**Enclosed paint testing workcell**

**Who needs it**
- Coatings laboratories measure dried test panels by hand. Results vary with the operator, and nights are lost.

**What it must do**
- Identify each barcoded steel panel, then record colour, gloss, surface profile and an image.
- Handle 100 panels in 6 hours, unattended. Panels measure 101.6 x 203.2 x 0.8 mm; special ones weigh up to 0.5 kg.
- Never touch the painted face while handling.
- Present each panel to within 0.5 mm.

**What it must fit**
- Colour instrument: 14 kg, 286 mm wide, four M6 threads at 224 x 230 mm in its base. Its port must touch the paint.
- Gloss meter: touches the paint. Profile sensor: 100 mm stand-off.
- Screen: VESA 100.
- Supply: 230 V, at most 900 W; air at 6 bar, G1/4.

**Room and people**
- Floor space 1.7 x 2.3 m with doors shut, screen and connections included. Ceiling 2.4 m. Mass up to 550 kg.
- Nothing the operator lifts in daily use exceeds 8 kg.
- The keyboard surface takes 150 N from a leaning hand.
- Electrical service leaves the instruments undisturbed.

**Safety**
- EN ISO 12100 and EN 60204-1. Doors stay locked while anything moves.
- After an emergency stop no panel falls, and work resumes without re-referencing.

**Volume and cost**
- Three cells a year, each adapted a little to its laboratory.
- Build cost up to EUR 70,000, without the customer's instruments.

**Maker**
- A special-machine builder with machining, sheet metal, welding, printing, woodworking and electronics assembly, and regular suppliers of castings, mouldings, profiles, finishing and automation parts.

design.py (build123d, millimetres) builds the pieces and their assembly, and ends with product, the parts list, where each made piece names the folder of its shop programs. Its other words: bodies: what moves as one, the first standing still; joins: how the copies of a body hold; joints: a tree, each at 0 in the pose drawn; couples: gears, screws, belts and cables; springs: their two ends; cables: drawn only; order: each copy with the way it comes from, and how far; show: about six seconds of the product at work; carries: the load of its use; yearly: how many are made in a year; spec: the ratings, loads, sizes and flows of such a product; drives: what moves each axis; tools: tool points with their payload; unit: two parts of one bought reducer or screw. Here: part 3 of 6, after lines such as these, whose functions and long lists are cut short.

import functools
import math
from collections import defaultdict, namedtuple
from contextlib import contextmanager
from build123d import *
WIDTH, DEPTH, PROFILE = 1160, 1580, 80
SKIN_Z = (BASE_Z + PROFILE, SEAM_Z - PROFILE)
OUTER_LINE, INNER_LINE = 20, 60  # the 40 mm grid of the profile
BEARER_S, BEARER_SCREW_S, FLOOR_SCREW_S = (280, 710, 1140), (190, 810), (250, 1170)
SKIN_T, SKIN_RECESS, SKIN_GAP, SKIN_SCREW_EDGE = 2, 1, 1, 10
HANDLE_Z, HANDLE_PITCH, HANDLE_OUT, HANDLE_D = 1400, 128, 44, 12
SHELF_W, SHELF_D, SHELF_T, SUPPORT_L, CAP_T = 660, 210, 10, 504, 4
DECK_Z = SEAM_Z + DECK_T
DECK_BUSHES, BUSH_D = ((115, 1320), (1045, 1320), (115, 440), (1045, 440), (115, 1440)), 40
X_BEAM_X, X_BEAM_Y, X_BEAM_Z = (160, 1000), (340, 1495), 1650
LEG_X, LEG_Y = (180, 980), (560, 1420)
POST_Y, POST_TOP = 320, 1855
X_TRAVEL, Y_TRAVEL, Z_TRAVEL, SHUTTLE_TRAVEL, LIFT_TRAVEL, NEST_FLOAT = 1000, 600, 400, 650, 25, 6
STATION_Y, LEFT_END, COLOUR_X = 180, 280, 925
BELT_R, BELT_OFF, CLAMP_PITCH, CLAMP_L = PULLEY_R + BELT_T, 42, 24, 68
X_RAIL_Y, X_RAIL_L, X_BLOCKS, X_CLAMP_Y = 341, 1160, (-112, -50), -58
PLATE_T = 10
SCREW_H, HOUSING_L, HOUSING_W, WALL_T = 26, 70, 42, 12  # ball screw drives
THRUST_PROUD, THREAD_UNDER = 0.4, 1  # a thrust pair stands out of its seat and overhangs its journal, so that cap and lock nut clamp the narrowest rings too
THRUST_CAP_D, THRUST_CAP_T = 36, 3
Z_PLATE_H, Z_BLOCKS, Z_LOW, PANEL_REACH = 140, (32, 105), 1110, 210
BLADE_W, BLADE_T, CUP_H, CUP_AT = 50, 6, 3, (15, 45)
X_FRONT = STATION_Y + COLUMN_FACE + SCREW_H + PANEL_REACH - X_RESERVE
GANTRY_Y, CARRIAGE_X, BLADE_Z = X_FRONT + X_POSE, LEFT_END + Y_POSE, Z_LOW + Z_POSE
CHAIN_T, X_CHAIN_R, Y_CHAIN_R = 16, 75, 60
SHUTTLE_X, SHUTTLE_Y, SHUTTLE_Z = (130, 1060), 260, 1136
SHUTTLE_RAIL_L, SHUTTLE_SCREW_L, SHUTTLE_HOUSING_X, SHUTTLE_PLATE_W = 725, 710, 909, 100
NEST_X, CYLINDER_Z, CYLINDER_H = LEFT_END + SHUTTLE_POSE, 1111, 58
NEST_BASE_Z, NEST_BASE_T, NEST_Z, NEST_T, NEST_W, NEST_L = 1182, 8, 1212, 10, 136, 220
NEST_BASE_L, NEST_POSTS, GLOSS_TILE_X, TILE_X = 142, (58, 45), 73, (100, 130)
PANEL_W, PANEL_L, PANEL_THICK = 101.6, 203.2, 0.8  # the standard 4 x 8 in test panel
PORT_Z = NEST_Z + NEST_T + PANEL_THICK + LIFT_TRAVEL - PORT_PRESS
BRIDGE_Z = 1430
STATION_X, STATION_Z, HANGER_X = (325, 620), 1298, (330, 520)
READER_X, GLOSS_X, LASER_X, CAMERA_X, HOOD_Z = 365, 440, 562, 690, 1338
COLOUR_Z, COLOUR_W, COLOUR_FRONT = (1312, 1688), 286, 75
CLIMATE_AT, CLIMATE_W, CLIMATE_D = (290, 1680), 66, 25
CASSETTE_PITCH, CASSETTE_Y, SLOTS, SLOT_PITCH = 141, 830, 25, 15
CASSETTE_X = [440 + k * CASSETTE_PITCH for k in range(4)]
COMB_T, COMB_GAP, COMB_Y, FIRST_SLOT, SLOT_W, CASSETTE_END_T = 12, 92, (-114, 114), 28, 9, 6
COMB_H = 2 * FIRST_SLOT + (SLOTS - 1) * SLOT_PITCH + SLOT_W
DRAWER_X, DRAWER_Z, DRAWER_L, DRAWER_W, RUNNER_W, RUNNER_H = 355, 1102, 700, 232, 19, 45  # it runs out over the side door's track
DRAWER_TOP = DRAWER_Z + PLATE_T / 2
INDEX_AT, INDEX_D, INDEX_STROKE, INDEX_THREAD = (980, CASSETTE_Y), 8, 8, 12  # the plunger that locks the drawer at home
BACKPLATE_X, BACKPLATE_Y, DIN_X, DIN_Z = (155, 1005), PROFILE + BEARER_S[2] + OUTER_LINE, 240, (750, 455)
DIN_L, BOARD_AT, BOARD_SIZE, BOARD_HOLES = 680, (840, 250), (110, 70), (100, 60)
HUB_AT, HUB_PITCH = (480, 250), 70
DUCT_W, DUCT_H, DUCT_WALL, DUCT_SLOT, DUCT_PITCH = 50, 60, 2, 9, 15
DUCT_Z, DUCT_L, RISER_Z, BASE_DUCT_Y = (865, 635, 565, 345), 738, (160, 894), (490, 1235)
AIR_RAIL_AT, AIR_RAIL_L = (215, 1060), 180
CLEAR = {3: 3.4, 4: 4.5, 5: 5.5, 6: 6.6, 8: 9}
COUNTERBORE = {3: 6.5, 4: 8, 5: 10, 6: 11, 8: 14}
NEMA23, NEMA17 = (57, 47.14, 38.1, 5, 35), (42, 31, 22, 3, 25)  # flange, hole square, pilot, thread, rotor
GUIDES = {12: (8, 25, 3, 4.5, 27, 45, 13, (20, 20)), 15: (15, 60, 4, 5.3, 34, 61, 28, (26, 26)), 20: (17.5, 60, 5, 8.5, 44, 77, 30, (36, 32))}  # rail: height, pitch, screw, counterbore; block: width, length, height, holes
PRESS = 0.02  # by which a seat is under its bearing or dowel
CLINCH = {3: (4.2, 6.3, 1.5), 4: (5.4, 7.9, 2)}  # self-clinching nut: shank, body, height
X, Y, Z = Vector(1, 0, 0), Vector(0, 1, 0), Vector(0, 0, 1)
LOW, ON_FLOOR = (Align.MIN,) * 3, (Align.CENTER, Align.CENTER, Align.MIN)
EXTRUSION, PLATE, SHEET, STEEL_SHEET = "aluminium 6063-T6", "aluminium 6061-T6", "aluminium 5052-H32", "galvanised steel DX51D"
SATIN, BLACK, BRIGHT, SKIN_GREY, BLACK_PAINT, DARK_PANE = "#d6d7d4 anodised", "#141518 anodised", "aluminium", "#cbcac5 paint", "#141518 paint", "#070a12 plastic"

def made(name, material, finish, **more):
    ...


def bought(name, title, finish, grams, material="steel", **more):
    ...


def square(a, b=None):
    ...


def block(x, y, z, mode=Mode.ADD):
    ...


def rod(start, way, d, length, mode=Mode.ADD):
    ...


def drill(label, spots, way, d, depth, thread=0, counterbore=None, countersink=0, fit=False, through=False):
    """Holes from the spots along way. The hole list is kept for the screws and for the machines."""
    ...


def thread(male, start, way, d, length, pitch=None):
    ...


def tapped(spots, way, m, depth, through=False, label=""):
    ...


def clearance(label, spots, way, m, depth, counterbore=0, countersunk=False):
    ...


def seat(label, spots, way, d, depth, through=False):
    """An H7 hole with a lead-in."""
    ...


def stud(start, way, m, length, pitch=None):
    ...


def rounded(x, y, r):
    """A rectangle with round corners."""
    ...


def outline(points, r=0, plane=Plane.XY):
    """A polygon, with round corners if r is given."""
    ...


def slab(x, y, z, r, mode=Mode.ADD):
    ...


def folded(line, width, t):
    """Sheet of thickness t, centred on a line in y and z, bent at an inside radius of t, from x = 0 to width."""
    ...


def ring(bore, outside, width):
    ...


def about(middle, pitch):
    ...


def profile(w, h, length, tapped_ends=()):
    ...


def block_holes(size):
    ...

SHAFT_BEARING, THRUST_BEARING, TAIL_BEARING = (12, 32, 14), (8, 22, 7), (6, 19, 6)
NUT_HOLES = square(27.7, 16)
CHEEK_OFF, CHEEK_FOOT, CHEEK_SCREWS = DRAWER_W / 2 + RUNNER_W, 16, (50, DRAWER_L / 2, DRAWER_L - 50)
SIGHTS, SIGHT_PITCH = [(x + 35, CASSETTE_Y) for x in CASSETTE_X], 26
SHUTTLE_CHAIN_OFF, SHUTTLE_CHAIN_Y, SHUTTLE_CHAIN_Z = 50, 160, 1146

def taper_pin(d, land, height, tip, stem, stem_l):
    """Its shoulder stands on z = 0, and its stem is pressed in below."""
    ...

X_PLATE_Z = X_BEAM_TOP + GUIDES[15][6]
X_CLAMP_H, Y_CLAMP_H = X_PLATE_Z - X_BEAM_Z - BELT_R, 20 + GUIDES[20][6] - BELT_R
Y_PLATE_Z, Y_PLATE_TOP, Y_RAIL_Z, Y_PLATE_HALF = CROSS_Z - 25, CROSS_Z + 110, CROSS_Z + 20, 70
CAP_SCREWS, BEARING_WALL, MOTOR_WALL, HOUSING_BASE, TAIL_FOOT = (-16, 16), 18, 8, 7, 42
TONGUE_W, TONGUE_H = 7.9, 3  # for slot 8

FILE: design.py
@made("Screw housing", PLATE, BLACK)
def make_screw_housing():
    """A tongue under each wall sets it in line with the slot; the tail block then takes its place from the screw."""
    with BuildPart() as housing:
        inner = HOUSING_L - MOTOR_WALL
        block((0, HOUSING_L), about(0, HOUSING_W), (0, SCREW_H + HOUSING_W / 2))
        block((BEARING_WALL, inner), about(0, HOUSING_W), (HOUSING_BASE, 2 * SCREW_H), Mode.SUBTRACT)
        for wall in ((0, BEARING_WALL), (inner, HOUSING_L)):
            block(wall, about(0, TONGUE_W), (-TONGUE_H, 0))
        seat("", [(0, 0, SCREW_H)], X, THRUST_BEARING[1] - PRESS, 2 * THRUST_BEARING[2] - THRUST_PROUD)
        drill("", [(0, 0, SCREW_H)], X, 18, BEARING_WALL, through=True)
        seat("", [(HOUSING_L, 0, SCREW_H)], -X, NEMA17[2], MOTOR_WALL, through=True)
        drill("", [(0, y, SCREW_H + z) for y, z in square(NEMA17[1])], X, 6.2, BEARING_WALL, through=True)  # the driver's way to the motor's screws
        clearance("motor", [(HOUSING_L, y, SCREW_H + z) for y, z in square(NEMA17[1])], -X, 3, MOTOR_WALL)
        tapped([(0, y, SCREW_H) for y in CAP_SCREWS], X, 3, 9)
        clearance("slot", [(x, 0, HOUSING_BASE) for x in (29, 51)], -Z, 6, HOUSING_BASE)
    return housing.part


@made("Bearing cap", "stainless steel 304", "stainless steel")
def make_bearing_cap():
    """It bears on the outer rings alone, clear of the housing."""
    with BuildPart() as plate:
        slab(about(0, HOUSING_W), (-12, 12), (0, THRUST_CAP_T), 5)
        rod((0, 0, 0), Z, THRUST_CAP_D, THRUST_CAP_T)
        drill("", [(0, 0, THRUST_CAP_T)], -Z, 16, THRUST_CAP_T, through=True)
        clearance("housing", [(x, 0, THRUST_CAP_T) for x in CAP_SCREWS], -Z, 3, THRUST_CAP_T)
    return plate.part


@made("Tail block", PLATE, BLACK)
def make_tail_block():
    with BuildPart() as part:
        block((-WALL_T, 0), (-15, 15), (0, SCREW_H + 15))
        block((-WALL_T - TAIL_FOOT, 0), (-15, 15), (0, HOUSING_BASE))
        seat("", [(0, 0, SCREW_H)], -X, TAIL_BEARING[1] - PRESS, TAIL_BEARING[2])
        drill("", [(0, 0, SCREW_H)], -X, 15, WALL_T, through=True)
        clearance("slot", [(-WALL_T - x, 0, HOUSING_BASE) for x in (12, 32)], -Z, 6, HOUSING_BASE)
    return part.part


# The Z carriage's pieces have x as the cell has it, from the column's middle, and y = 0 on the column's front face.
Z_RAIL_X, Z_SCREW_X, Z_PLATE_Y = 20, -20, -GUIDES[15][6]
Z_END_SCREWS = [(x, Z_PLATE_Y - WALL_T / 2) for x in about(Z_RAIL_X, 22)]
Z_FOOT_H, Z_FOOT_L = 14, 30
Z_FOOT_SCREWS, BLADE_DOWELS = [(x, Z_PLATE_Y - Z_FOOT_L + WALL_T / 2) for x, _ in Z_END_SCREWS], [(x, Z_PLATE_Y - 16) for x in about(Z_RAIL_X, 29)]
PANEL_Y = -SCREW_H - PANEL_REACH
HOSE_TIE = (Z_RAIL_X, Z_PLATE_Y - WALL_T, BLADE_Z + Z_PLATE_H / 2)  # the vacuum tube's tie mount on the carriage


@made("Z carriage", PLATE, BLACK)
def make_z_carriage():
    """It stands upright: y is the height, and z = 0 bears on the blocks. Its foot takes the blade on two dowels and four screws."""
    with BuildPart() as plate:
        for height, out in ((Z_PLATE_H, WALL_T), (Z_FOOT_H, Z_FOOT_L)):
            block((-19.5, 19.5), (0, height), (0, out))
        clearance("blocks", [(v, y + u, WALL_T) for y in Z_BLOCKS for u, v in block_holes(15)], -Z, 4, WALL_T, counterbore=4.5)
        for y, way in ((0, Y), (Z_PLATE_H, -Y)):
            tapped([(x - Z_RAIL_X, y, WALL_T / 2) for x, _ in Z_END_SCREWS], way, 5, 10)
        tapped([(x - Z_RAIL_X, 0, Z_PLATE_Y - y) for x, y in Z_FOOT_SCREWS], Y, 5, Z_FOOT_H, through=True)
        seat("", [(x - Z_RAIL_X, 0, Z_PLATE_Y - y) for x, y in BLADE_DOWELS], Y, 4 - PRESS, Z_FOOT_H, through=True)
    return plate.part


def nut_seat(x, y):
    seat("", [(x, y, WALL_T)], -Z, 24, WALL_T, through=True)
    tapped([(x + u, y + v, WALL_T) for u, v in NUT_HOLES], -Z, 4, WALL_T, through=True)


@made("Z nut bracket", PLATE, BLACK)
def make_z_nut_bracket():
    with BuildPart() as bracket:
        front = -SCREW_H - 18
        extrude(outline([(Z_SCREW_X - 22, front), (39.5, front), (39.5, -17), (6, -17), (6, -8), (Z_SCREW_X - 22, -8)], 4), amount=WALL_T, dir=Z)
        nut_seat(Z_SCREW_X, -SCREW_H)
        clearance("carriage", [(*p, WALL_T) for p in Z_END_SCREWS], -Z, 5, WALL_T, counterbore=5.5)
    return bracket.part


CUPS, VACUUM_PORT = [(u, PANEL_Y + v) for u, v in square(2 * CUP_AT[0], 2 * CUP_AT[1])], (0, -80)
COVER_T, CHANNEL_W, CHANNEL_DEPTH = 0.8, 5, 1


def blade_cover(play):
    half, y = CUP_AT[0] + 6 + play, (PANEL_Y - CUP_AT[1] - 6 - play, VACUUM_PORT[1] + 8 + play)
    return rounded((-half, half), y, 4 + play)


@made("Gripper blade", "aluminium 7075-T6", "#55575a anodised")
def make_gripper_blade():
    """Its top is z = 0. Channels in its underside lead the vacuum to the cups."""
    with BuildPart() as blade:
        half, tip, root = BLADE_W / 2, PANEL_Y - CUP_AT[1] - 12, Z_PLATE_Y + 2
        extrude(outline([(-half, tip), (half, tip), (half, -112), (41, -80), (41, root), (0, root), (0, -47), (-half, -47)], 4), amount=BLADE_T, dir=-Z)
        extrude(Pos(0, 0, -BLADE_T) * blade_cover(0.2), amount=COVER_T, dir=Z, mode=Mode.SUBTRACT)
        with BuildSketch(Plane.XY.offset(-BLADE_T)) as channels:
            SlotCenterPoint((0, (VACUUM_PORT[1] + CUPS[0][1]) / 2), VACUUM_PORT, CHANNEL_W)
            with Locations(*[(0, y) for _, y in CUPS[:2]]):
                SlotCenterToCenter(2 * CUP_AT[0], CHANNEL_W)
        extrude(amount=COVER_T + CHANNEL_DEPTH, mode=Mode.SUBTRACT)
        tapped([(*p, 0) for p in CUPS], -Z, 4, BLADE_T - COVER_T, through=True, label="cups")
        tapped([(*VACUUM_PORT, 0)], -Z, 4, BLADE_T - COVER_T, through=True)
        clearance("carriage", [(*p, -BLADE_T) for p in Z_END_SCREWS + Z_FOOT_SCREWS], Z, 5, BLADE_T)
        seat("", [(*p, -BLADE_T) for p in BLADE_DOWELS], Z, 4.03, BLADE_T, through=True)
    return blade.part


@made("Blade cover", SHEET, BRIGHT)
def make_blade_cover():
    with BuildPart() as sheet:
        extrude(blade_cover(0), amount=COVER_T)
    return sheet.part


@bought("Suction cup", "flat suction cup 15 mm with stud M4", "#2f6fd0 rubber", 2, "silicone")
def make_suction_cup():
    with BuildPart() as cup:
        revolve(outline([(0, 0), (4.5, 0), (4.5, 1), (7.5, CUP_H), (6.3, CUP_H), (3, 1.6), (0, 1.6)], plane=Plane.XZ), Axis.Z)
        stud((0, 0, 0), -Z, 4, 4)
        rod((0, 0, -4), Z, 1.6, 6, Mode.SUBTRACT)
    return cup.part


@bought("Vacuum fitting", "push-in fitting M4 for 4 mm tube", "nickel", 4, "brass")
def make_vacuum_fitting():
    with BuildPart() as fitting:
        with BuildSketch():
            RegularPolygon(4.5, 6, major_radius=False)
        extrude(amount=12)
        rod((0, 0, 12), Z, 8, 4)
        stud((0, 0, 0), -Z, 4, 4)
        rod((0, 0, -4), Z, 2, 20, Mode.SUBTRACT)
        rod((0, 0, 6), Z, 4, 10, Mode.SUBTRACT)
    return fitting.part

# ======== Shuttle and nest ========

SHUTTLE_FACE = SHUTTLE_Y - 20
SHUTTLE_PLATE_Y = SHUTTLE_FACE - GUIDES[12][6]
SHUTTLE_AXIS_Z, CYLINDER_T = SHUTTLE_Z - 40 - SCREW_H, 33
CYLINDER_Y, CYLINDER_BOLTS = SHUTTLE_PLATE_Y - WALL_T - CYLINDER_T / 2, [(x, z) for x in (-23, 23) for z in (12, 46)]
SHUTTLE_END_SCREWS, LIFT_SCREWS = about(SHUTTLE_AXIS_Z, 22), square(48, 16)
SHUTTLE_EDGE, CHAIN_BAR_SCREWS = 38, about(SHUTTLE_CHAIN_Z - 12, 12)


@made("Shuttle beam", EXTRUSION, SATIN)
def make_shuttle_beam():
    with BuildPart() as beam:
        profile(40, 80, SHUTTLE_X[1] - SHUTTLE_X[0])
    return beam.part


@made("Shuttle spacer", PLATE, BRIGHT)
def make_shuttle_spacer():
    with BuildPart() as spacer:
        height = POST_Y - SHUTTLE_Y - 40
        block((-20, 20), (-35, 35), (0, height))
        clearance("", [(0, y, height) for y in (-20, 20)], -Z, 6, height)
    return spacer.part


@made("Shuttle carriage", PLATE, BLACK)
def make_shuttle_carriage():
    """It stands upright: y is the height above the beam's middle, and z = 0 bears on the blocks."""
    with BuildPart() as plate:
        half, low = SHUTTLE_PLATE_W / 2, SHUTTLE_AXIS_Z - SHUTTLE_Z - 22
        with BuildSketch() as face:
            add(outline([(-half, low), (-20, low), (SHUTTLE_EDGE, -34), (SHUTTLE_EDGE, 36), (-half, 36)]))
            fillet([v for v in face.vertices() if v.X > -half + 1], 6)
        extrude(amount=WALL_T, dir=Z)
        clearance("blocks", [(u, y + v, WALL_T) for y in (-20, 20) for u, v in block_holes(12)], -Z, 3, WALL_T, counterbore=5)
        tapped([(x, CYLINDER_Z + z - SHUTTLE_Z, WALL_T) for x, z in CYLINDER_BOLTS], -Z, 5, WALL_T, through=True)
        tapped([(-half, z - SHUTTLE_Z, WALL_T / 2) for z in SHUTTLE_END_SCREWS], X, 5, 12)
        tapped([(SHUTTLE_EDGE, z - SHUTTLE_Z, WALL_T / 2) for z in CHAIN_BAR_SCREWS], -X, 4, 8)
    return plate.part


@made("Shuttle nut bracket", PLATE, BLACK)
def make_shuttle_nut_bracket():
    """Its x points from the screw toward the carriage."""
    with BuildPart() as bracket:
        reach = SHUTTLE_Y - SHUTTLE_PLATE_Y + WALL_T
        slab((-22, reach), (-20, 20), (0, WALL_T), 3)
        nut_seat(0, 0)
        clearance("carriage", [(reach - WALL_T / 2, z - SHUTTLE_AXIS_Z, WALL_T) for z in SHUTTLE_END_SCREWS], -Z, 5, WALL_T)
    return bracket.part


CYLINDER_UNIT = "guided air cylinder 16 mm bore, 25 mm stroke, 6 bar, with throttles and two reed switches"
LIFT_PLATE_Z = NEST_BASE_Z - CYLINDER_Z - 8


@bought("Lift cylinder", CYLINDER_UNIT, BRIGHT, 270, "aluminium")
def make_lift_cylinder():
    with BuildPart() as body:
        slab((-32, 32), about(0, CYLINDER_T), (0, CYLINDER_H), 2)
        for x in (-7, 7):
            block(about(x, 4), (-CYLINDER_T / 2, 4 - CYLINDER_T / 2), (0, CYLINDER_H), Mode.SUBTRACT)
        for z in (14, 44):
            rod((-32, 0, z), -X, 9, 12)
        drill("", [(x, 0, CYLINDER_H) for x in (-13, 13)], -Z, 8.04, CYLINDER_H - 2)
        clearance("carriage", [(x, -CYLINDER_T / 2, z) for x, z in CYLINDER_BOLTS], Y, 5, CYLINDER_T, counterbore=6)
    return body.part


@bought("Lift rods", CYLINDER_UNIT, "steel", 110)
def make_lift_rods():
    with BuildPart() as rods:
        slab((-31, 31), (-13, 13), (LIFT_PLATE_Z, LIFT_PLATE_Z + 8), 2)
        for x in (-13, 13):
            rod((x, 0, 2), Z, 8, LIFT_PLATE_Z)
        tapped([(*p, LIFT_PLATE_Z + 8) for p in LIFT_SCREWS], -Z, 5, 8, through=True)
    return rods.part


POST_SPOTS, NEST_GAP, NEST_POST_L = square(2 * NEST_POSTS[0], 2 * NEST_POSTS[1]), NEST_Z - NEST_BASE_Z - NEST_BASE_T, NEST_Z - NEST_BASE_Z
DATUM_PIN, NEST_PLAY = (8, 1, 6, 2, 4, 8), 0.4  # diameter, land, height, tip, stem and its length
DATUM_PINS = square(PANEL_W + NEST_PLAY + DATUM_PIN[0], 160) + square(80, PANEL_L + NEST_PLAY + DATUM_PIN[0])
TILE_D, TILE_T, TILE_PLAY, GLOSS_TILE = 25, 4, 0.4, (18, 56)
TILE_SEAT = TILE_T - PANEL_THICK  # a standard's face lies level with a panel's
NEST_GUIDE, BUSHING = "linear ball guide 8 mm: LM8UU bushing and hardened shaft 30 long, tapped M4", (8, 15, 24)


@made("Nest base", PLATE, BLACK)
def make_nest_base():
    with BuildPart() as plate:
        slab(about(0, NEST_W), about(0, NEST_BASE_L), (0, NEST_BASE_T), 8)
        for y in ((-56, -8), (42, 60)):
            slab((-44, 44), y, (0, NEST_BASE_T), 8, Mode.SUBTRACT)
        clearance("lift", [(x, CYLINDER_Y - STATION_Y + y, NEST_BASE_T) for x, y in LIFT_SCREWS], -Z, 5, NEST_BASE_T, countersunk=True)
        seat("", [(*p, NEST_BASE_T) for p in POST_SPOTS], -Z, BUSHING[1] - PRESS, NEST_BASE_T, through=True)
    return plate.part


@bought("Nest bushing", NEST_GUIDE, "steel", 14)
def make_nest_bushing():
    """It keeps the nest level wherever a port presses it, and its top ends the float."""
    return ring(BUSHING[0] + 0.02, *BUSHING[1:])


@bought("Nest shaft", NEST_GUIDE, "steel", 10)
def make_nest_shaft():
    with BuildPart() as shaft:
        rod((0, 0, 0), Z, BUSHING[0], NEST_POST_L)
        for z, way in ((0, Z), (NEST_POST_L, -Z)):
            tapped([(0, 0, z)], way, 4, 10)
    return shaft.part


SPRING_D, SPRING_WIRE, SPRING_FREE, SPRING_COILS = 19, 1.2, 29, 6
NEST_WASHER_D = 20


@made("Nest spring", "stainless steel 304", "stainless steel")
def make_nest_spring():
    return ring(SPRING_D - 2 * SPRING_WIRE, SPRING_D, NEST_GAP)


@bought("Nest washer", f"penny washer 4.3 x {NEST_WASHER_D} x 1", "stainless steel", 2.4)
def make_nest_washer():
    """It stops the springs' preload on the nest base's underside, and shuts the bushing in from below."""
    return ring(4.3, NEST_WASHER_D, 1)


@made("Nest", PLATE, SATIN)
def make_nest():
    """Open to the rear for the blade. The standards lie in the tongue at its right, clear of the panel, and are pushed out from below."""
    with BuildPart() as nest:
        w, l, way, tongue = NEST_W / 2, NEST_L / 2, BLADE_W / 2 + 5, TILE_X[-1] + 18
        extrude(outline([(-w, -l), (w, -l), (w, -34), (tongue, -34), (tongue, 34), (w, 34), (w, l), (way, l), (way, -70), (-way, -70), (-way, l), (-w, l)], 6), amount=NEST_T, dir=Z)
        slab(about(GLOSS_TILE_X, GLOSS_TILE[0] + TILE_PLAY), about(0, GLOSS_TILE[1] + TILE_PLAY), (NEST_T - TILE_SEAT, NEST_T), 4, Mode.SUBTRACT)
        drill("", [(x, 0, NEST_T) for x in TILE_X], -Z, TILE_D + TILE_PLAY, TILE_SEAT)
        drill("", [(x, 0, NEST_T - TILE_SEAT) for x in (GLOSS_TILE_X, *TILE_X)], -Z, 12, NEST_T - TILE_SEAT, through=True)
        clearance("shafts", [(*p, NEST_T) for p in POST_SPOTS], -Z, 4, NEST_T, counterbore=4.5)
        seat("pins", [(*p, NEST_T) for p in DATUM_PINS], -Z, DATUM_PIN[4] - PRESS, NEST_T, through=True)
    return nest.part


@made("Datum pin", "stainless steel 303", "stainless steel")
def make_datum_pin():
    """Two on each side lead a panel in from 3 aside, and hold it within 0.2."""
    return taper_pin(*DATUM_PIN)


def tile():
    with BuildPart() as disc:
        Cylinder(TILE_D / 2, TILE_T, align=ON_FLOOR)
    return disc.part


@bought("White standard", "white ceramic colour standard 25 x 4", "white plastic", 5, "glass")
def make_white_standard():
    return tile()


@bought("Black standard", "black ceramic colour standard 25 x 4", "black plastic", 5, "glass")
def make_black_standard():
    return tile()


@bought("Gloss standard", "polished black glass gloss standard 18 x 56 x 4", "#05060a plastic", 10, "glass")
def make_gloss_standard():
    with BuildPart() as plate:
        slab(about(0, GLOSS_TILE[0]), about(0, GLOSS_TILE[1]), (0, TILE_T), 4)  # it covers the gloss meter's aperture
    return plate.part


# ======== Bridge and stations ========

BRIDGE_X, BRIDGE_FACE = (X_BEAM_X[0] + 20, X_BEAM_X[1] - 20), POST_Y - 20
COLOUR_BOLTS, COLOUR_SCREWS = (COLOUR_X - 95, COLOUR_X - 5), [(x, z) for x in (-112, 112) for z in (1350, 1580)]
COLOUR_BACK, STATION_TOP = BRIDGE_FACE - WALL_T, STATION_Z + PLATE_T
STATION_FRONT, HANGER_SCREWS, GUSSET_SCREWS = STATION_Y - 70, (HANGER_X[0] + 20, HANGER_X[0] + 95, HANGER_X[1] - 20), (STATION_Y - 20, STATION_Y + 90)
LASER_STANDOFF = 100  # the profiler scans with the lift down, so that the nest passes under the gloss meter
LASER_Z = round(NEST_Z + NEST_T + PANEL_THICK + LASER_STANDOFF)
LASER_SCREWS, GLOSS_SCREWS, READER_SCREWS = [(-28, 10), (28, 42)], [(0, -45), (0, 45)], [(0, -22), (0, 22)]
PROFILER_X, PROFILER_T, PROFILER_FEET = LASER_X + 10, 30, (-15, 15)


@made("Bridge", EXTRUSION, SATIN)
def make_bridge():
    with BuildPart() as beam:
        profile(40, 80, BRIDGE_X[1] - BRIDGE_X[0], (0, 1))
        clearance("colour", [(x - BRIDGE_X[0], 20, z) for x in COLOUR_BOLTS for z in (-20, 20)], -Y, 6, 40, counterbore=13)
    return beam.part


CLIMATE_UNIT, CLIMATE_SCREWS = "temperature and humidity sensor with display and probe, 24 V 1 W", [(-18, 22), (18, 22)]


@made("Sensor arm", SHEET, BLACK_PAINT)
def make_sensor_arm():
    """It stands upright about the sensor's middle: y is the height, and z = 0 bears on the post."""
    with BuildPart() as arm:
        post_x = X_BEAM_X[0] - CLIMATE_AT[0]
        extrude(outline([(post_x - 18, 8), (30, 8), (30, 33), (post_x + 18, 33), (post_x + 18, 56), (post_x - 18, 56)], 3), amount=CAP_T, dir=Z)
        clearance("slot", [(post_x, y, CAP_T) for y in (20, 44)], -Z, 6, CAP_T)
        clearance("sensor", [(*p, 0) for p in CLIMATE_SCREWS], Z, 4, CAP_T)
    return arm.part


@bought("Climate sensor", CLIMATE_UNIT, "#e4e6e4 plastic", 110, "ABS")
def make_climate_sensor():
    with BuildPart() as case:
        slab(about(0, CLIMATE_W), about(0, CLIMATE_W), (0, CLIMATE_D), 4)
        block((-21, 21), (-27, 2), (CLIMATE_D - 1, CLIMATE_D), Mode.SUBTRACT)
        rod((0, -CLIMATE_W / 2, 12), -Y, 16, 26)
        rod((0, -CLIMATE_W / 2, 12), -Y, 12, 68)
        tapped([(*p, 0) for p in CLIMATE_SCREWS], Z, 4, 9)
    return case.part


@bought("Climate display", CLIMATE_UNIT, "#23282c plastic", 1.5, "PC")
def make_climate_display():
    with BuildPart() as display:
        block((-21, 21), (-27, 2), (CLIMATE_D - 1, CLIMATE_D))
    return display.part


@bought("Sensor hub", "sensor distribution box, 6 x M8, 24 V 2 A", "#3a3d42 plastic", 160, "PBT-GF30")
def make_sensor_hub():
    with BuildPart() as hub:
        slab((-44, 44), (-18, 18), (0, 26), 3)
        for x in (-18, 0, 18):
            for y in (-9, 9):
                rod((x, y, 26), Z, 10, 7)
        clearance("plate", [(x, 0, 26) for x in about(0, HUB_PITCH)], -Z, 4, 26, counterbore=11)
    return hub.part


@made("Station hanger", PLATE, SATIN)
def make_station_hanger():
    """It stands upright: y is the height, and z = 0 bears on the bridge."""
    with BuildPart() as plate:
        block(HANGER_X, (0, BRIDGE_Z + 40 - STATION_TOP), (0, PLATE_T))
        slab((HANGER_X[0] + 30, HANGER_X[1] - 30), (25, 75), (0, PLATE_T), 10, Mode.SUBTRACT)  # way for the leads
        clearance("slots", [(x, z - STATION_TOP, PLATE_T) for x in (HANGER_X[0] + 20, HANGER_X[0] + 90) for z in about(BRIDGE_Z, 40)], -Z, 6, PLATE_T, counterbore=6)
        tapped([(x, 0, PLATE_T / 2) for x in HANGER_SCREWS], Y, 5, 12)
        tapped([(HANGER_X[1], 100, PLATE_T / 2)], -X, 5, 12)
    return plate.part


@made("Station gusset", PLATE, "#9d9f9c anodised")
def make_station_gusset():
    """It stands upright at the hanger's right edge: x is the cell's y, and y the height."""
    with BuildPart() as plate:
        with BuildSketch() as face:
            add(outline([(STATION_Y - 40, 0), (BRIDGE_FACE, 0), (BRIDGE_FACE, 120), (STATION_Y + 55, 120), (STATION_Y + 55, 68), (STATION_Y - 40, 68)]))
            fillet([v for v in face.vertices() if v.Y > 1 and v.X < BRIDGE_FACE - 1], 6)
        extrude(amount=PLATE_T, dir=Z)
        clearance("hanger", [(BRIDGE_FACE - PLATE_T / 2, 100, PLATE_T)], -Z, 5, PLATE_T)
        tapped([(y, 0, PLATE_T / 2) for y in GUSSET_SCREWS], Y, 5, 12)
    return plate.part


@made("Profiler bracket", PLATE, BLACK)
def make_profiler_bracket():
    """It stands upright behind the profiler: y is the height."""
    with BuildPart() as plate:
        block((-38, 38), (0, 68), (0, PLATE_T))
        tapped([(u, LASER_Z + v - STATION_TOP, PLATE_T) for u, v in LASER_SCREWS], -Z, 4, PLATE_T, through=True)
        tapped([(x, 0, PLATE_T / 2) for x in PROFILER_FEET], Y, 5, 12)
    return plate.part


@made("Station plate", PLATE, SATIN)
def make_station_plate():
    with BuildPart() as plate:
        slab(STATION_X, (STATION_FRONT, BRIDGE_FACE), (0, PLATE_T), 4)
        slab(about(READER_X, 26), about(STATION_Y, 28), (0, PLATE_T), 6, Mode.SUBTRACT)  # the reader's window
        slab(about(PROFILER_X, 70), about(STATION_Y, 26), (0, PLATE_T), 6, Mode.SUBTRACT)  # the laser's window
        slab(about(GLOSS_X, 30), about(STATION_Y + 85, 24), (0, PLATE_T), 6, Mode.SUBTRACT)  # way for the gloss meter's lead
        clearance("hanger", [(x, BRIDGE_FACE - PLATE_T / 2, 0) for x in HANGER_SCREWS] + [(HANGER_X[1] + PLATE_T / 2, y, 0) for y in GUSSET_SCREWS], Z, 5, PLATE_T)
        clearance("profiler", [(PROFILER_X + x, STATION_Y + (PROFILER_T + PLATE_T) / 2, 0) for x in PROFILER_FEET], Z, 5, PLATE_T)
        clearance("gloss", [(GLOSS_X + u, STATION_Y + v, PLATE_T) for u, v in GLOSS_SCREWS], -Z, 4, PLATE_T)
        clearance("reader", [(READER_X + u, STATION_Y + v, 0) for u, v in READER_SCREWS], Z, 4, PLATE_T)
    return plate.part


@bought("Gloss meter", "three-angle gloss meter, USB 5 V 1 W", "#eceeee plastic", 400, "ABS")
def make_gloss_meter():
    with BuildPart() as meter:
        height = STATION_Z - PORT_Z
        slab((-24, 24), (-68, 68), (6, height), 8)
        slab((-20, 20), (-60, 60), (0, 6), 8)
        slab((-6, 6), (-25, 25), (0, 5), 5, Mode.SUBTRACT)  # measuring aperture
        tapped([(*p, height) for p in GLOSS_SCREWS], -Z, 4, 12)
    return meter.part


@bought("Barcode reader", "fixed barcode reader, USB 5 V 2 W", "#1c1d20 plastic", 110, "ABS")
def make_barcode_reader():
    with BuildPart() as reader:
        slab((-20, 20), (-28, 28), (0, 30), 4)
        slab((-11, 11), (-12, 12), (0, 3), 3, Mode.SUBTRACT)
        tapped([(*p, 0) for p in READER_SCREWS], Z, 4, 12)
    return reader.part


@bought("Laser profiler", "laser line profile sensor, 100 mm stand-off, 24 V 6 W, Ethernet", "#f0f1f0 paint", 380, "aluminium")
def make_laser_profiler():
    """It triangulates along x, the shuttle's way, so that its line lies across the travel; y is the height."""
    with BuildPart() as head:
        extrude(outline([(-40, 0), (5, 0), (40, 14), (40, 52), (-40, 52)], 4), amount=PROFILER_T, dir=Z)
        block((-20, 0), (0, 2), (6, 24), Mode.SUBTRACT)  # window
        clearance("bracket", [(*p, PROFILER_T) for p in LASER_SCREWS], -Z, 4, PROFILER_T, counterbore=4)
    return head.part


CAMERA_UNIT, HOOD_W, LIGHT_SCREWS = "industrial camera with lens and flat dome light, 24 V 12 W, Ethernet", 110, square(74)
LENS_THREAD = (27, 5, 0.5)  # filter thread M27 x 0.5, 5 long


@made("Camera hood", "steel DC01", BLACK_PAINT)
def make_camera_hood():
    with BuildPart() as hood:
        folded([(STATION_Y - 62, -76), (STATION_Y - 62, 1), (BRIDGE_FACE - 1, 1), (BRIDGE_FACE - 1, BRIDGE_Z - 8 - HOOD_Z)], HOOD_W, 2)
        drill("", [(HOOD_W / 2, STATION_Y, 2)], -Z, 76, 2, through=True)
        clearance("light", [(HOOD_W / 2 + u, STATION_Y + v, 0) for u, v in LIGHT_SCREWS], Z, 4, 2)
        clearance("slot", [(x, BRIDGE_FACE - 2, BRIDGE_Z - 20 - HOOD_Z) for x in about(HOOD_W / 2, 80)], Y, 6, 2)
    return hood.part


@bought("Camera light", CAMERA_UNIT, "#c9cbc8 paint", 230, "aluminium")
def make_camera_light():
    with BuildPart() as light:
        slab((-45, 45), (-45, 45), (0, 20), 3)
        rod((0, 0, 0), Z, 72, 4, Mode.SUBTRACT)
        rod((0, 0, 0), Z, LENS_THREAD[0], 20, Mode.SUBTRACT)
        thread(False, (0, 0, 20), -Z, *LENS_THREAD)
        tapped([(*p, 0) for p in LIGHT_SCREWS], Z, 4, 9)
    return light.part


@bought("Camera", CAMERA_UNIT, BLACK_PAINT, 160, "aluminium")
def make_camera():
    with BuildPart() as camera:
        rod((0, 0, 20), Z, 32, 22)
        stud((0, 0, 20), -Z, *LENS_THREAD)
        slab((-14.5, 14.5), (-14.5, 14.5), (42, 72), 2)
    return camera.part


@made("Instrument plate", PLATE, BLACK)
def make_instrument_plate():
    """It stands upright: y is the height above the bridge's middle, and z = 0 bears on the bridge."""
    with BuildPart() as plate:
        slab((-125, 125), (-95, 165), (0, WALL_T), 8)
        slab((-80, 80), (55, 135), (0, WALL_T), 10, Mode.SUBTRACT)
        tapped([(x - COLOUR_X, y, WALL_T) for x in COLOUR_BOLTS for y in (-20, 20)], -Z, 6, WALL_T, through=True)
        clearance("instrument", [(x, z - BRIDGE_Z, 0) for x, z in COLOUR_SCREWS], Z, 6, WALL_T, countersunk=True)
    return plate.part


COLOUR_UNIT = "benchtop sphere spectrophotometer, 230 V 80 W, USB"
COLOUR_H, COLOUR_D, SHELL_D = COLOUR_Z[1] - COLOUR_Z[0], COLOUR_BACK - COLOUR_FRONT, 42
DISPLAY, SHELL_INSET = ((-47, 47), (46, 126)), (16, 20)


def colour_outline(inset, top, z):
    """The instrument seen from the front: it narrows a little toward its nose, where its corners are round."""
    half = COLOUR_W / 2 - inset
    with BuildSketch(Plane.XY.offset(z)) as face:
        with BuildLine():
            Polyline((-half + 10, inset / 4), (half - 10, inset / 4), (half, 150), (half - 2, COLOUR_H - top), (2 - half, COLOUR_H - top), (-half, 150), close=True)
        make_face()
        fillet(face.vertices().group_by(Axis.Y)[0], 52 - inset / 2)
        fillet(face.vertices().group_by(Axis.Y)[-1], 30 - inset / 2)
    return face.sketch


@bought("Colour instrument", COLOUR_UNIT, "#15161a plastic", 12500, "ABS")
def make_colour_instrument():
    """It hangs nose down: y is the height, z = 0 its base on the plate, and z points to the doors."""
    with BuildPart() as case:
        extrude(colour_outline(0, 0, 0), amount=COLOUR_D - SHELL_D / 2, dir=Z)
        extrude(colour_outline(*SHELL_INSET, COLOUR_D - SHELL_D), amount=SHELL_D, dir=Z, mode=Mode.SUBTRACT)
        block((-COLOUR_W, COLOUR_W), (0, 70), (COLOUR_D - SHELL_D, COLOUR_D), Mode.SUBTRACT)
        nose, port = PORT_Z - COLOUR_Z[0], COLOUR_BACK - STATION_Y
        extrude(Plane.XZ * rounded((-45, 45), about(port, 90), 10), amount=-nose, dir=-Y)
        rod((0, nose, port), Y, 17, 12, Mode.SUBTRACT)  # the sphere's medium aperture, which a standard covers
        tapped([(x, z - COLOUR_Z[0], 0) for x, z in COLOUR_SCREWS], Z, 6, 14)
    return case.part


@bought("Instrument shell", COLOUR_UNIT, "#f5f5f3 plastic", 1400, "ABS")
def make_instrument_shell():
    with BuildPart() as shell:
        extrude(colour_outline(*SHELL_INSET, COLOUR_D - SHELL_D), amount=SHELL_D, dir=Z)
        fillet(shell.faces().sort_by(Axis.Z)[-1].edges(), 16)
        with BuildSketch(Plane.XY.offset(COLOUR_D)):
            with Locations((0, 168)):
                RectangleRounded(208, 168, 24, align=(Align.CENTER, Align.MIN))
        extrude(amount=-3, taper=76, mode=Mode.SUBTRACT)
        with BuildSketch(Plane.XY.offset(COLOUR_D)):  # the seam of the sample door
            with BuildLine():
                FilletPolyline((-110, 120), (-85, 120), (-50, 135), (50, 135), (85, 120), (110, 120), radius=40)
            trace(line_width=1.6)
        extrude(amount=-1.5, mode=Mode.SUBTRACT)
        extrude(display_outline(), amount=3, dir=Z, mode=Mode.SUBTRACT)
        rod((-88, 98, COLOUR_D), -Z, 16, 3, Mode.SUBTRACT)
        rod((8, COLOUR_H - SHELL_INSET[1], COLOUR_D - SHELL_D / 2), Z, 26, 11)
    return shell.part


def display_outline():
    with BuildSketch(Plane.XY.offset(COLOUR_D - 3)) as face:
        add(rounded(*DISPLAY, 8))
        add(rounded((-16, 16), (22, 60), 6))
    return face.sketch


@bought("Instrument display", COLOUR_UNIT, "#141a34 plastic", 100, "glass")
def make_instrument_display():
    with BuildPart() as display:
        extrude(display_outline(), amount=4, dir=Z)
        block((-34, 34), (62, 112), (COLOUR_D + 0.5, COLOUR_D + 1), Mode.SUBTRACT)
    return display.part


@bought("Instrument button", COLOUR_UNIT, "#15161a plastic", 3, "ABS")
def make_instrument_button():
    with BuildPart() as key:
        rod((-88, 98, COLOUR_D - 3), Z, 16, 4)
    return key.part


# ======== Cassettes and their drawer ========

COMB_SCREWS, GROOVE_END = (COMB_Y[0] + 25, COMB_Y[1] - 25), PANEL_L / 2 + 0.5
GROOVE_PLAY = 1  # at each side of a panel
GROOVE_DEPTH, COMB_MID = (PANEL_W - COMB_GAP) / 2 + GROOVE_PLAY, (COMB_GAP + COMB_T) / 2
LIP, RELIEF_D, FLARE_L, FLARE_UP, FLARE_OUT = 2, 3, 9, 1, 3
PICK_LIFT = (SLOT_W - PANEL_THICK) / 2
CASSETTE_PIN, CASSETTE_PINS = (10, 6, 20, 3, 6, 9), [(33, y) for y in about(0, 150)]  # both to one side, so that a cassette seats one way round only
GUIDE_POST = (20, 90, 115, 6)  # diameter, land, height, tip
GUIDE_POSTS = [(CASSETTE_X[0] + (k - 0.5) * CASSETTE_PITCH, y) for k in range(5) for y in about(CASSETTE_Y, 140)]
DRAWER_PINS = [(x - u, CASSETTE_Y + v) for x in CASSETTE_X for u, v in CASSETTE_PINS]
RUNNER_SCREWS, DRAWER_HANDLE_X = (30, 240, 460, 670), DRAWER_X + DRAWER_L - 20


@made("Comb", "acetal (POM)", "black plastic")
def make_comb():
    """It stands upright: x is the cell's y, y the height from its middle, and z = 0 its grooved face. A panel is lifted over the lip of a flared mouth."""
    with BuildPart() as comb:
        block(COMB_Y, about(0, COMB_H), (-COMB_T, 0))
        end, throat, half = COMB_Y[1], COMB_Y[1] - FLARE_L, SLOT_W / 2 - LIP
        with BuildSketch(mode=Mode.PRIVATE) as groove:
            Rectangle(2 * GROOVE_END, SLOT_W)
            with GridLocations(2 * GROOVE_END - RELIEF_D, SLOT_W, 2, 2):
                Circle(RELIEF_D / 2)
            add(outline([(0, -half), (throat, -half), (end, -half - FLARE_UP), (end, half + FLARE_UP), (throat, half), (0, half)]))
        with BuildPart(mode=Mode.PRIVATE) as room:
            extrude(groove.sketch, amount=COMB_T, dir=-Z)
            floor = [(-end, 0), (-end, -GROOVE_DEPTH), (throat, -GROOVE_DEPTH), (end, -GROOVE_DEPTH - FLARE_OUT), (end, 0)]
            extrude(outline(floor, plane=Plane.XZ), amount=SLOT_PITCH, both=True, mode=Mode.INTERSECT)
        with GridLocations(0, SLOT_PITCH, 1, SLOTS):
            add(room.part, mode=Mode.SUBTRACT)
        for way in (-1, 1):
            tapped([(x, way * COMB_H / 2, -COMB_T / 2) for x in COMB_SCREWS], -Y * way, 5, 15)
    return comb.part


@made("Cassette end", PLATE, BLACK)
def make_cassette_end():
    """The lower one stands on the drawer's pins; the upper one takes the handle."""
    with BuildPart() as plate:
        slab(about(0, COMB_GAP + 2 * COMB_T + 4), COMB_Y, (0, CASSETTE_END_T), 4)
        slab((-22, 22), (-50, 50), (0, CASSETTE_END_T), 12, Mode.SUBTRACT)
        clearance("combs", [(x, y, CASSETTE_END_T) for x in (-COMB_MID, COMB_MID) for y in COMB_SCREWS], -Z, 5, CASSETTE_END_T, countersunk=True)
        drill("", [(*p, CASSETTE_END_T) for p in CASSETTE_PINS], -Z, CASSETTE_PIN[0] + 0.3, CASSETTE_END_T, countersink=12, through=True)
        clearance("handle", [(0, y, 0) for y in about(0, HANDLE_PITCH)], Z, 5, CASSETTE_END_T)
    return plate.part


@bought("Test panel", "painted steel test panel 101.6 x 203.2 x 0.8", "#2d6fb0 paint", 130, prop=True)
def make_test_panel():
    with BuildPart() as panel:
        slab(about(0, PANEL_W), about(0, PANEL_L), (0, PANEL_THICK), 3)
    return panel.part


@made("Drawer", PLATE, BLACK)
def make_drawer():
    """x and y are the cell's."""
    with BuildPart() as plate:
        slab((DRAWER_X, DRAWER_X + DRAWER_L), about(CASSETTE_Y, DRAWER_W), (0, PLATE_T), 4)
        for x in CASSETTE_X:
            slab(about(x, 40), about(CASSETTE_Y, 150), (0, PLATE_T), 12, Mode.SUBTRACT)
        drill("", [(*p, PLATE_T) for p in SIGHTS], -Z, CLEAR[8], PLATE_T, through=True)
        seat("", [(*p, PLATE_T) for p in DRAWER_PINS], -Z, CASSETTE_PIN[4] - PRESS, PLATE_T, through=True)
        clearance("posts", [(*p, 0) for p in GUIDE_POSTS], Z, 8, PLATE_T)
        clearance("handle", [(DRAWER_HANDLE_X, y, 0) for y in about(CASSETTE_Y, HANDLE_PITCH)], Z, 5, PLATE_T)
        tapped([(*INDEX_AT, PLATE_T)], -Z, INDEX_THREAD, PLATE_T, through=True)
        for side in (-1, 1):
            tapped([(DRAWER_X + x, CASSETTE_Y + side * DRAWER_W / 2, PLATE_T / 2) for x in RUNNER_SCREWS], -Y * side, 4, 11)
    return plate.part


@made("Cassette pin", "stainless steel 303", "stainless steel")
def make_cassette_pin():
    return taper_pin(*CASSETTE_PIN)


@made("Cassette guide", PLATE, BLACK)
def make_cassette_guide():
    """Four of them lead a cassette down to its pins, and keep it from tipping."""
    with BuildPart() as part:
        d, land, height, tip = GUIDE_POST
        revolve(outline([(0, 0), (d / 2, 0), (d / 2, land), (tip / 2, height), (0, height)], plane=Plane.XZ), Axis.Z)
        tapped([(0, 0, 0)], Z, 8, 18)
    return part.part


INDEX_POST = (35, DRAWER_TOP - PLATE_T - 2 - DECK_Z, 12, 7)  # diameter, height, diameter of its top, rise of its cone
PLUNGER_UNIT, PLUNGER_H = "spring-loaded indexing plunger M12 with knob, pin 8, stroke 8", 24


@made("Index post", "stainless steel 303", "stainless steel")
def make_index_post():
    """As the drawer comes home, the plunger's pin rides up the cone and drops into the reamed hole."""
    with BuildPart() as part:
        d, height, top, rise = INDEX_POST
        revolve(outline([(0, 0), (d / 2, 0), (d / 2, height - rise), (top / 2, height), (0, height)], plane=Plane.XZ), Axis.Z)
        seat("", [(0, 0, height)], -Z, INDEX_D, INDEX_STROKE)
        rod((0, 0, height), -Z, INDEX_D, INDEX_STROKE + 2, Mode.SUBTRACT)  # the reamer's run-out
        tapped([(0, 0, 0)], Z, 8, 18)
    return part.part


@bought("Index plunger", PLUNGER_UNIT, "zinc steel", 22)
def make_index_plunger():
    """z = 0 is the drawer's underside."""
    with BuildPart() as body:
        stud((0, 0, PLATE_T), -Z, INDEX_THREAD, PLATE_T)
        with BuildSketch(Plane.XY.offset(PLATE_T)):
            RegularPolygon(7, 6, major_radius=False)
        extrude(amount=PLUNGER_H - PLATE_T)
        rod((0, 0, 0), Z, INDEX_D, PLUNGER_H, Mode.SUBTRACT)
        rod((0, 0, PLATE_T + 2), Z, INDEX_D + 2, INDEX_STROKE + 2, Mode.SUBTRACT)
    return body.part


@bought("Index pin", PLUNGER_UNIT, "blackened steel", 24)
def make_index_pin():
    """The unit's own spring holds it down; its collar ends the stroke both ways."""
    with BuildPart() as pin:
        r, top = INDEX_D / 2 - 0.02, PLUNGER_H + 18
        knob = [(r, PLUNGER_H), (7, PLUNGER_H), (7, top - 10), (12.5, top - 6), (12.5, top - 2), (10, top), (0, top)]
        revolve(outline([(0, -INDEX_STROKE), (r - 1.5, -INDEX_STROKE), (r, 1.5 - INDEX_STROKE), *knob], plane=Plane.XZ), Axis.Z)
        rod((0, 0, PLATE_T + 2), Z, INDEX_D + 1.8, 2)
    return pin.part


@made("Drawer cheek", STEEL_SHEET, BLACK_PAINT)
def make_drawer_cheek():
    """y = 0 carries the slide, and z = 0 stands on the deck."""
    with BuildPart() as cheek:
        middle = DRAWER_Z - DECK_Z
        folded([(-CHEEK_FOOT - 12, 1), (-1, 1), (-1, middle + 15)], DRAWER_L, 2)
        clearance("deck", [(x, -CHEEK_FOOT, 2) for x in CHEEK_SCREWS], -Z, 6, 2)
        clearance("slide", [(x, -2, middle) for x in CHEEK_SCREWS], Y, 5, 2)
    return cheek.part


# A slide's three members lie along x, with y running from the cheek to the drawer.
SLIDE_UNIT = "full-extension telescopic ball slide 700 x 45 x 19, 80 kg a pair, with end stops and hold-in detent"
OUTER_RACE, INNER_RACE, RACE_PLAY = ((5, 12), 41), ((7.5, 15.5), 26), 0.05  # across, and height


def race(across, height, play=0, mode=Mode.ADD):
    block((0, DRAWER_L), (across[0] + play, across[1] - play), about(0, height - 2 * play), mode)


def driver_holes():
    drill("", [(x, 0, 0) for x in RUNNER_SCREWS], Y, 9, RUNNER_W, through=True)


@bought("Outer slide member", SLIDE_UNIT, BRIGHT, 500, "aluminium")
def make_outer_slide_member():
    with BuildPart() as member:
        race((0, 14), RUNNER_H)
        race(*OUTER_RACE, mode=Mode.SUBTRACT)
        race((10, 14), 37, mode=Mode.SUBTRACT)
        driver_holes()
        tapped([(x, 0, 0) for x in CHEEK_SCREWS], Y, 5, OUTER_RACE[0][0], through=True)
    return member.part


@bought("Middle slide member", SLIDE_UNIT, BRIGHT, 420, "aluminium")
def make_middle_slide_member():
    with BuildPart() as member:
        race(*OUTER_RACE, RACE_PLAY)
        race((10, 17.5), 32)
        race(*INNER_RACE, mode=Mode.SUBTRACT)
        race((10, 17.5), 22, mode=Mode.SUBTRACT)
        driver_holes()
    return member.part


@bought("Inner slide member", SLIDE_UNIT, BRIGHT, 500, "aluminium")
def make_inner_slide_member():
    with BuildPart() as member:
        back = INNER_RACE[0][0] + RACE_PLAY
        race(*INNER_RACE, RACE_PLAY)
        race((10, RUNNER_W), 20)
        drill("drawer", [(x, back, 0) for x in RUNNER_SCREWS], Y, 4.8, RUNNER_W - back, counterbore=(COUNTERBORE[4], 4.5), through=True)  # ISO 273 coarse
    return member.part


@bought("Cassette sensor", "photoelectric distance switch with a taught window, 24 V 0.5 W", "#1c1d20 plastic", 25, "PBT-GF30")
def make_cassette_sensor():
    """It looks up through the drawer: it is made only with the drawer home and the cassette down on its pins."""
    with BuildPart() as sensor:
        slab((-19, 19), (-10, 10), (0, 22), 2)
        rod((0, 0, 22), -Z, 10, 1, Mode.SUBTRACT)
        clearance("deck", [(x, 0, 22) for x in about(0, SIGHT_PITCH)], -Z, 4, 22, counterbore=4.5)
    return sensor.part


# ======== Cable chains ========

X_CHAIN_X, X_CHAIN_END, X_TRAY_Y = X_BEAM_X[0] - BELT_OFF, X_FRONT + X_CLAMP_Y + X_TRAVEL / 2, (400, 1460)
X_CHAIN_Z = X_PLATE_Z - X_CLAMP_H - CHAIN_T / 2 - X_CHAIN_R
Y_CHAIN_OFF, Y_CHAIN_BACK, Y_TRAY_X = 40, 40, (500, 890)  # the chain starts left of the carriage's middle, so that its loop stays 20 short of the motor mount
Y_CHAIN_END = LEFT_END + Y_TRAVEL / 2 - Y_CHAIN_BACK
Y_CHAIN_Z = Y_PLATE_TOP - CHAIN_T / 2 - Y_CHAIN_R
CHAIN_HOLES, BRACKET_L = CLAMP_PITCH, 24


@bought("Chain bracket", "end bracket with strain relief comb for an energy chain, 13 x 18 inside", "black plastic", 7, "PA6")
def make_chain_bracket():
    """The leads pass along x, and are tied to the comb at its end +x; its face z = 0 is screwed down."""
    with BuildPart() as bracket:
        slab(about(0, BRACKET_L), (-16, 16), (0, CHAIN_T), 2)
        block(about(0, BRACKET_L), (-9, 9), (1.5, CHAIN_T - 1.5), Mode.SUBTRACT)
        for y in (-6, 0, 6):
            block((BRACKET_L / 2, BRACKET_L / 2 + 6), about(y, 2.5), (0, 1.5))
            block(about(BRACKET_L / 2 + 7, 2), about(y, 4.5), (0, 1.5))
        tapped([(0, y, 0) for y in about(0, CHAIN_HOLES)], Z, 4, CHAIN_T, through=True)
    return bracket.part


@made("X chain tray", STEEL_SHEET, BLACK_PAINT)
def make_x_chain_tray():
    """Its x points to the rear, its y away from the legs, and z = 0 carries the chain."""
    with BuildPart() as tray:
        middle, front = BELT_OFF - 20, X_TRAY_Y[0]
        folded([(1, -40), (1, -1), (2 * middle + 2, -1), (2 * middle + 2, 16)], X_TRAY_Y[1] - front, 2)
        slab(about(DECK_BUSHES[0][1] - front - 10, 50), about(middle + 1, 28), (-2, 0), 8, Mode.SUBTRACT)
        clearance("slots", [(y - front, 2, -26) for y in (LEG_Y[0] - 20, LEG_Y[1] + 20)], -Y, 6, 2)
        clearance("chain", [(X_CHAIN_END - front, y, -2) for y in about(middle, CHAIN_HOLES)], Z, 4, 2)
    return tray.part

@made("Y chain tray", STEEL_SHEET, BLACK_PAINT)
def make_y_chain_tray():
    """y = 0 bears on the cross beam, and z = 0 carries the chain."""
    with BuildPart() as tray:
        length, slot = Y_TRAY_X[1] - Y_TRAY_X[0], Y_RAIL_Z - Y_CHAIN_Z + Y_CHAIN_R + CHAIN_T / 2
        folded([(1, slot + 12), (1, -1), (Y_CHAIN_OFF - 3, -1)], length, 2)
        clearance("slot", [(x, 2, slot) for x in (15, length - 15)], -Y, 6, 2)
        clearance("chain", [(Y_CHAIN_END - Y_TRAY_X[0], y, -2) for y in about(Y_CHAIN_OFF - 20, CHAIN_HOLES)], Z, 4, 2)
    return tray.part


@made("Chain arm", SHEET, BLACK_PAINT)
def make_chain_arm():
    """y = 0 is the middle of the cross beam."""
    with BuildPart() as arm:
        plate = -20 - GUIDES[20][6] - PLATE_T / 2
        left, right = about(-Y_CHAIN_BACK, 32)
        extrude(outline([(-16, plate - 8), (16, plate - 8), (16, plate + 12), (right, Y_CHAIN_OFF + 19), (left, Y_CHAIN_OFF + 19), (left, Y_CHAIN_OFF - 19)], 4), amount=CAP_T, dir=Z)
        clearance("screws", [(x, plate, CAP_T) for x in (-8, 8)] + [(-Y_CHAIN_BACK, y, CAP_T) for y in about(Y_CHAIN_OFF, CHAIN_HOLES)], -Z, 4, CAP_T)
    return arm.part


@made("Shuttle chain bar", PLATE, BLACK)
def make_shuttle_chain_bar():
    """It stands out from the shuttle carriage's edge; its top z = 0 carries the chain, about the origin."""
    with BuildPart() as bar:
        plate = SHUTTLE_PLATE_Y - SHUTTLE_CHAIN_Y
        block(about(0, BRACKET_L), (-18, plate), (-BRACKET_L, 0))
        clearance("chain", [(0, y, -BRACKET_L) for y in about(0, CHAIN_HOLES)], Z, 4, BRACKET_L)
        clearance("carriage", [(BRACKET_L / 2, plate - WALL_T / 2, z - SHUTTLE_CHAIN_Z) for z in CHAIN_BAR_SCREWS], -X, 4, BRACKET_L)
    return bar.part


# ======== Controls ========

FLOOR_TOP, CONTROLS_Y = SKIN_Z[0] + SKIN_T, BACKPLATE_Y + 2
STANDOFF_H, BOARD_T, BOARD_R, EARTH_AT = 10, 1.6, 3, (DIN_X + 30, 240)
RISER_X, RISER_SCREWS, DUCT_SCREWS, BOARD_RUN = about(WIDTH / 2, DUCT_L + DUCT_W + 2), (260, 780), about(0, 600), RISER_Z[0] + DUCT_W / 2


def din_screws(length):
    return (20, length / 2, length - 20)


@made("Backplate", STEEL_SHEET, "zinc steel")
def make_backplate():
    with BuildPart() as plate:
        left, top = BACKPLATE_X[0], SKIN_Z[1] + OUTER_LINE - FLOOR_TOP
        folded([(-OUTER_LINE - 15, 1), (1, 1), (1, top + 18)], BACKPLATE_X[1] - left, 2)
        clearance("bearers", [(PROFILE + s - left, -OUTER_LINE, 2) for s in BEARER_SCREW_S], -Z, 8, 2)
        clearance("bearers", [(PROFILE + s - left, 2, top) for s in BEARER_SCREW_S], -Y, 8, 2)
        spots = [(DIN_X + s, z) for z in DIN_Z for s in din_screws(DIN_L)] + [(WIDTH / 2 + s, z) for z in DUCT_Z for s in DUCT_SCREWS] + [(x, z) for x in RISER_X for z in RISER_SCREWS] + [(x, HUB_AT[1]) for x in about(HUB_AT[0], HUB_PITCH)]
        drill("rails", [(x - left, 2, z - FLOOR_TOP) for x, z in spots], -Y, CLINCH[4][0], 2, through=True)
        drill("earth", [(EARTH_AT[0] - left, 2, EARTH_AT[1] - FLOOR_TOP)], -Y, CLINCH[4][0], 2, through=True)
        drill("board", [(BOARD_AT[0] + u - left, 2, BOARD_AT[1] + v - FLOOR_TOP) for u, v in square(*BOARD_HOLES)], -Y, CLINCH[3][0], 2, through=True)
    return plate.part


def din_rail(length):
    with BuildPart() as rail:
        half = [(13.5, 0), (13.5, 6.5), (17.5, 6.5), (17.5, 7.5), (12.5, 7.5), (12.5, 1)]  # top hat rail 35 x 7.5 of EN 60715
        extrude(outline(half + [(-y, z) for y, z in half[::-1]], plane=Plane.YZ), amount=length, dir=X)
        clearance("plate", [(s, 0, 1) for s in din_screws(length)], -Z, 4, 1)
    return rail.part


@bought("Long DIN rail", "top hat rail 35 x 7.5, 680 long", "zinc steel", 220)
def make_long_din_rail():
    return din_rail(DIN_L)


@bought("Short DIN rail", "top hat rail 35 x 7.5, 180 long", "zinc steel", 60)
def make_short_din_rail():
    return din_rail(AIR_RAIL_L)


def duct(span, screws, openings, opening):
    """A wiring duct along x, in one with its lid, which has a hole over each screw"""
    with BuildPart() as part:
        block(span, about(0, DUCT_W), (0, DUCT_H))
        block(span, about(0, DUCT_W - 2 * DUCT_WALL), (DUCT_WALL, DUCT_H - DUCT_WALL), Mode.SUBTRACT)
        if openings:
            with Locations(*[(x, 0, DUCT_H / 2) for x in openings]):
                Box(opening, DUCT_W, DUCT_H - 12, mode=Mode.SUBTRACT)
        drill("", [(x, 0, DUCT_H) for x in screws], -Z, 12, DUCT_WALL, through=True)
        clearance("plate", [(x, 0, DUCT_WALL) for x in screws], -Z, 4, DUCT_WALL)
    return part.part


@bought("Panel duct", "slotted wiring duct 50 x 60 with lid, 738 long", "#9aa0a6 plastic", 340, "PVC")
def make_panel_duct():
    last = DUCT_L // (2 * DUCT_PITCH)
    return duct(about(0, DUCT_L), DUCT_SCREWS, [k * DUCT_PITCH for k in range(-last, last + 1)], DUCT_SLOT)


@bought("Riser duct", "wiring duct 50 x 60 with lid and break-out walls, 734 long", "#9aa0a6 plastic", 380, "PVC")
def make_riser_duct():
    return duct(RISER_Z, RISER_SCREWS, (*DUCT_Z, BOARD_RUN), DUCT_W - 2 * DUCT_WALL)


@bought("Base duct", "plain wiring duct 50 x 60 with lid, 745 long", "#9aa0a6 plastic", 440, "PVC")
def make_base_duct():
    return duct(BASE_DUCT_Y, [PROFILE + s for s in BEARER_S[1:]], (), 0)


TIE_H = 4


@bought("Tie mount", "self-adhesive cable tie mount 19 x 19 x 4", "black plastic", 1, "PA6")
def make_tie_mount():
    with BuildPart() as mount:
        slab(about(0, 19), about(0, 19), (0, TIE_H), 2)
        block(about(0, 5), about(0, 19), (1.5, 3), Mode.SUBTRACT)
    return mount.part


TERMINAL_D, END_STOP_W = 40, 8


def rail_clip(width, height, depth):
    block(about(0, width), about(0, height), (4, depth))
    block(about(0, width), (-17.5, 17.5), (6.5, 7.5), Mode.SUBTRACT)
    block(about(0, width), (-16.9, 16.9), (4, 7.5), Mode.SUBTRACT)
    for side in (-1, 1):  # the clip's arms stand free
        block(about(0, width), about(side * 16.75, 1.5), (6.5, 20), Mode.SUBTRACT)
        block(about(0, width), about(side * 19.75, 1.5), (4, 20), Mode.SUBTRACT)


@bought("Rail end stop", "clamp-on end stop for a top hat rail, 8 wide", "#9aa0a6 plastic", 10, "PA6 V0")
def make_rail_end_stop():
    with BuildPart() as stop:
        rail_clip(END_STOP_W, 50, 36)
    return stop.part


def rail_device(width, height, depth):
    """A case that clips onto the top hat rail, with a row of terminals above and below."""
    with BuildPart() as case:
        rail_clip(width, height, TERMINAL_D + 8)
        block(about(0, width), about(0, height - 24), (TERMINAL_D, depth))
        with BuildSketch(Plane.XY.offset(TERMINAL_D + 8)):
            with GridLocations(9, height - 12, min(int(width // 10), 8), 2):
                Circle(2.5)
        extrude(amount=-4, mode=Mode.SUBTRACT)
    return case.part


@bought("Terminal row", "rail terminal blocks with earth terminals, 230 V 20 A", "#9aa0a6 plastic", 180, "PA6 V0")
def make_terminal_row():
    return rail_device(70, 60, 52)


@bought("Fused terminals", "rail terminal blocks for 24 V, a 2 A fuse in each branch", "#9aa0a6 plastic", 200, "PA6 V0")
def make_fused_terminals():
    return rail_device(70, 60, 52)


@bought("Main fuse", "rail fuse holder with neutral link and 10 A gG fuse, 230 V", "#e6e6e2 plastic", 80, "PA6 V0")
def make_main_fuse():
    return rail_device(18, 80, 68)


@bought("Mains filter", "mains filter 230 V 10 A", "zinc steel", 300)
def make_mains_filter():
    return rail_device(45, 90, 70)


@bought("Breaker", "two-pole circuit breaker 230 V 6 A with 30 mA residual current trip", "#e6e6e2 plastic", 230, "PA6 V0")
def make_breaker():
    return rail_device(36, 86, 75)


@bought("Socket block", "three rail sockets 230 V 10 A for PC, monitor and instrument", "#e6e6e2 plastic", 300, "PC V0")
def make_socket_block():
    return rail_device(135, 80, 62)


@bought("Control supply", "power supply 230 V to 24 V 10 A, 240 W", BRIGHT, 1000, "aluminium")
def make_control_supply():
    return rail_device(63, 125, 118)


@bought("Motor supply", "power supply 230 V to 48 V 5 A, 240 W", BRIGHT, 1000, "aluminium")
def make_motor_supply():
    return rail_device(63, 125, 118)


@bought("Contactor", "safety contactor 48 V 20 A, coil 24 V 4 W with diode", "#4b4f55 plastic", 330, "PA6 V0")
def make_contactor():
    return rail_device(45, 78, 95)


@bought("Safety relay", "two-channel safety relay 24 V 6 W with monitored reset, status output, separately fed guard locking outputs and a potential-free safety contact", "#e2c11c plastic", 460, "PC V0")
def make_safety_relay():
    return rail_device(80, 100, 118)


@bought("Stepper drive", "closed-loop stepper driver 48 V 5.6 A, encoder input, separate 24 V logic supply", BLACK_PAINT, 280, "aluminium")
def make_stepper_drive():
    return rail_device(34, 118, 82)


@bought("Motion controller", "four-axis motion controller with 16 inputs and 16 outputs, 24 V 10 W, Ethernet", "#39546e plastic", 450, "PC V0")
def make_motion_controller():
    return rail_device(140, 100, 78)
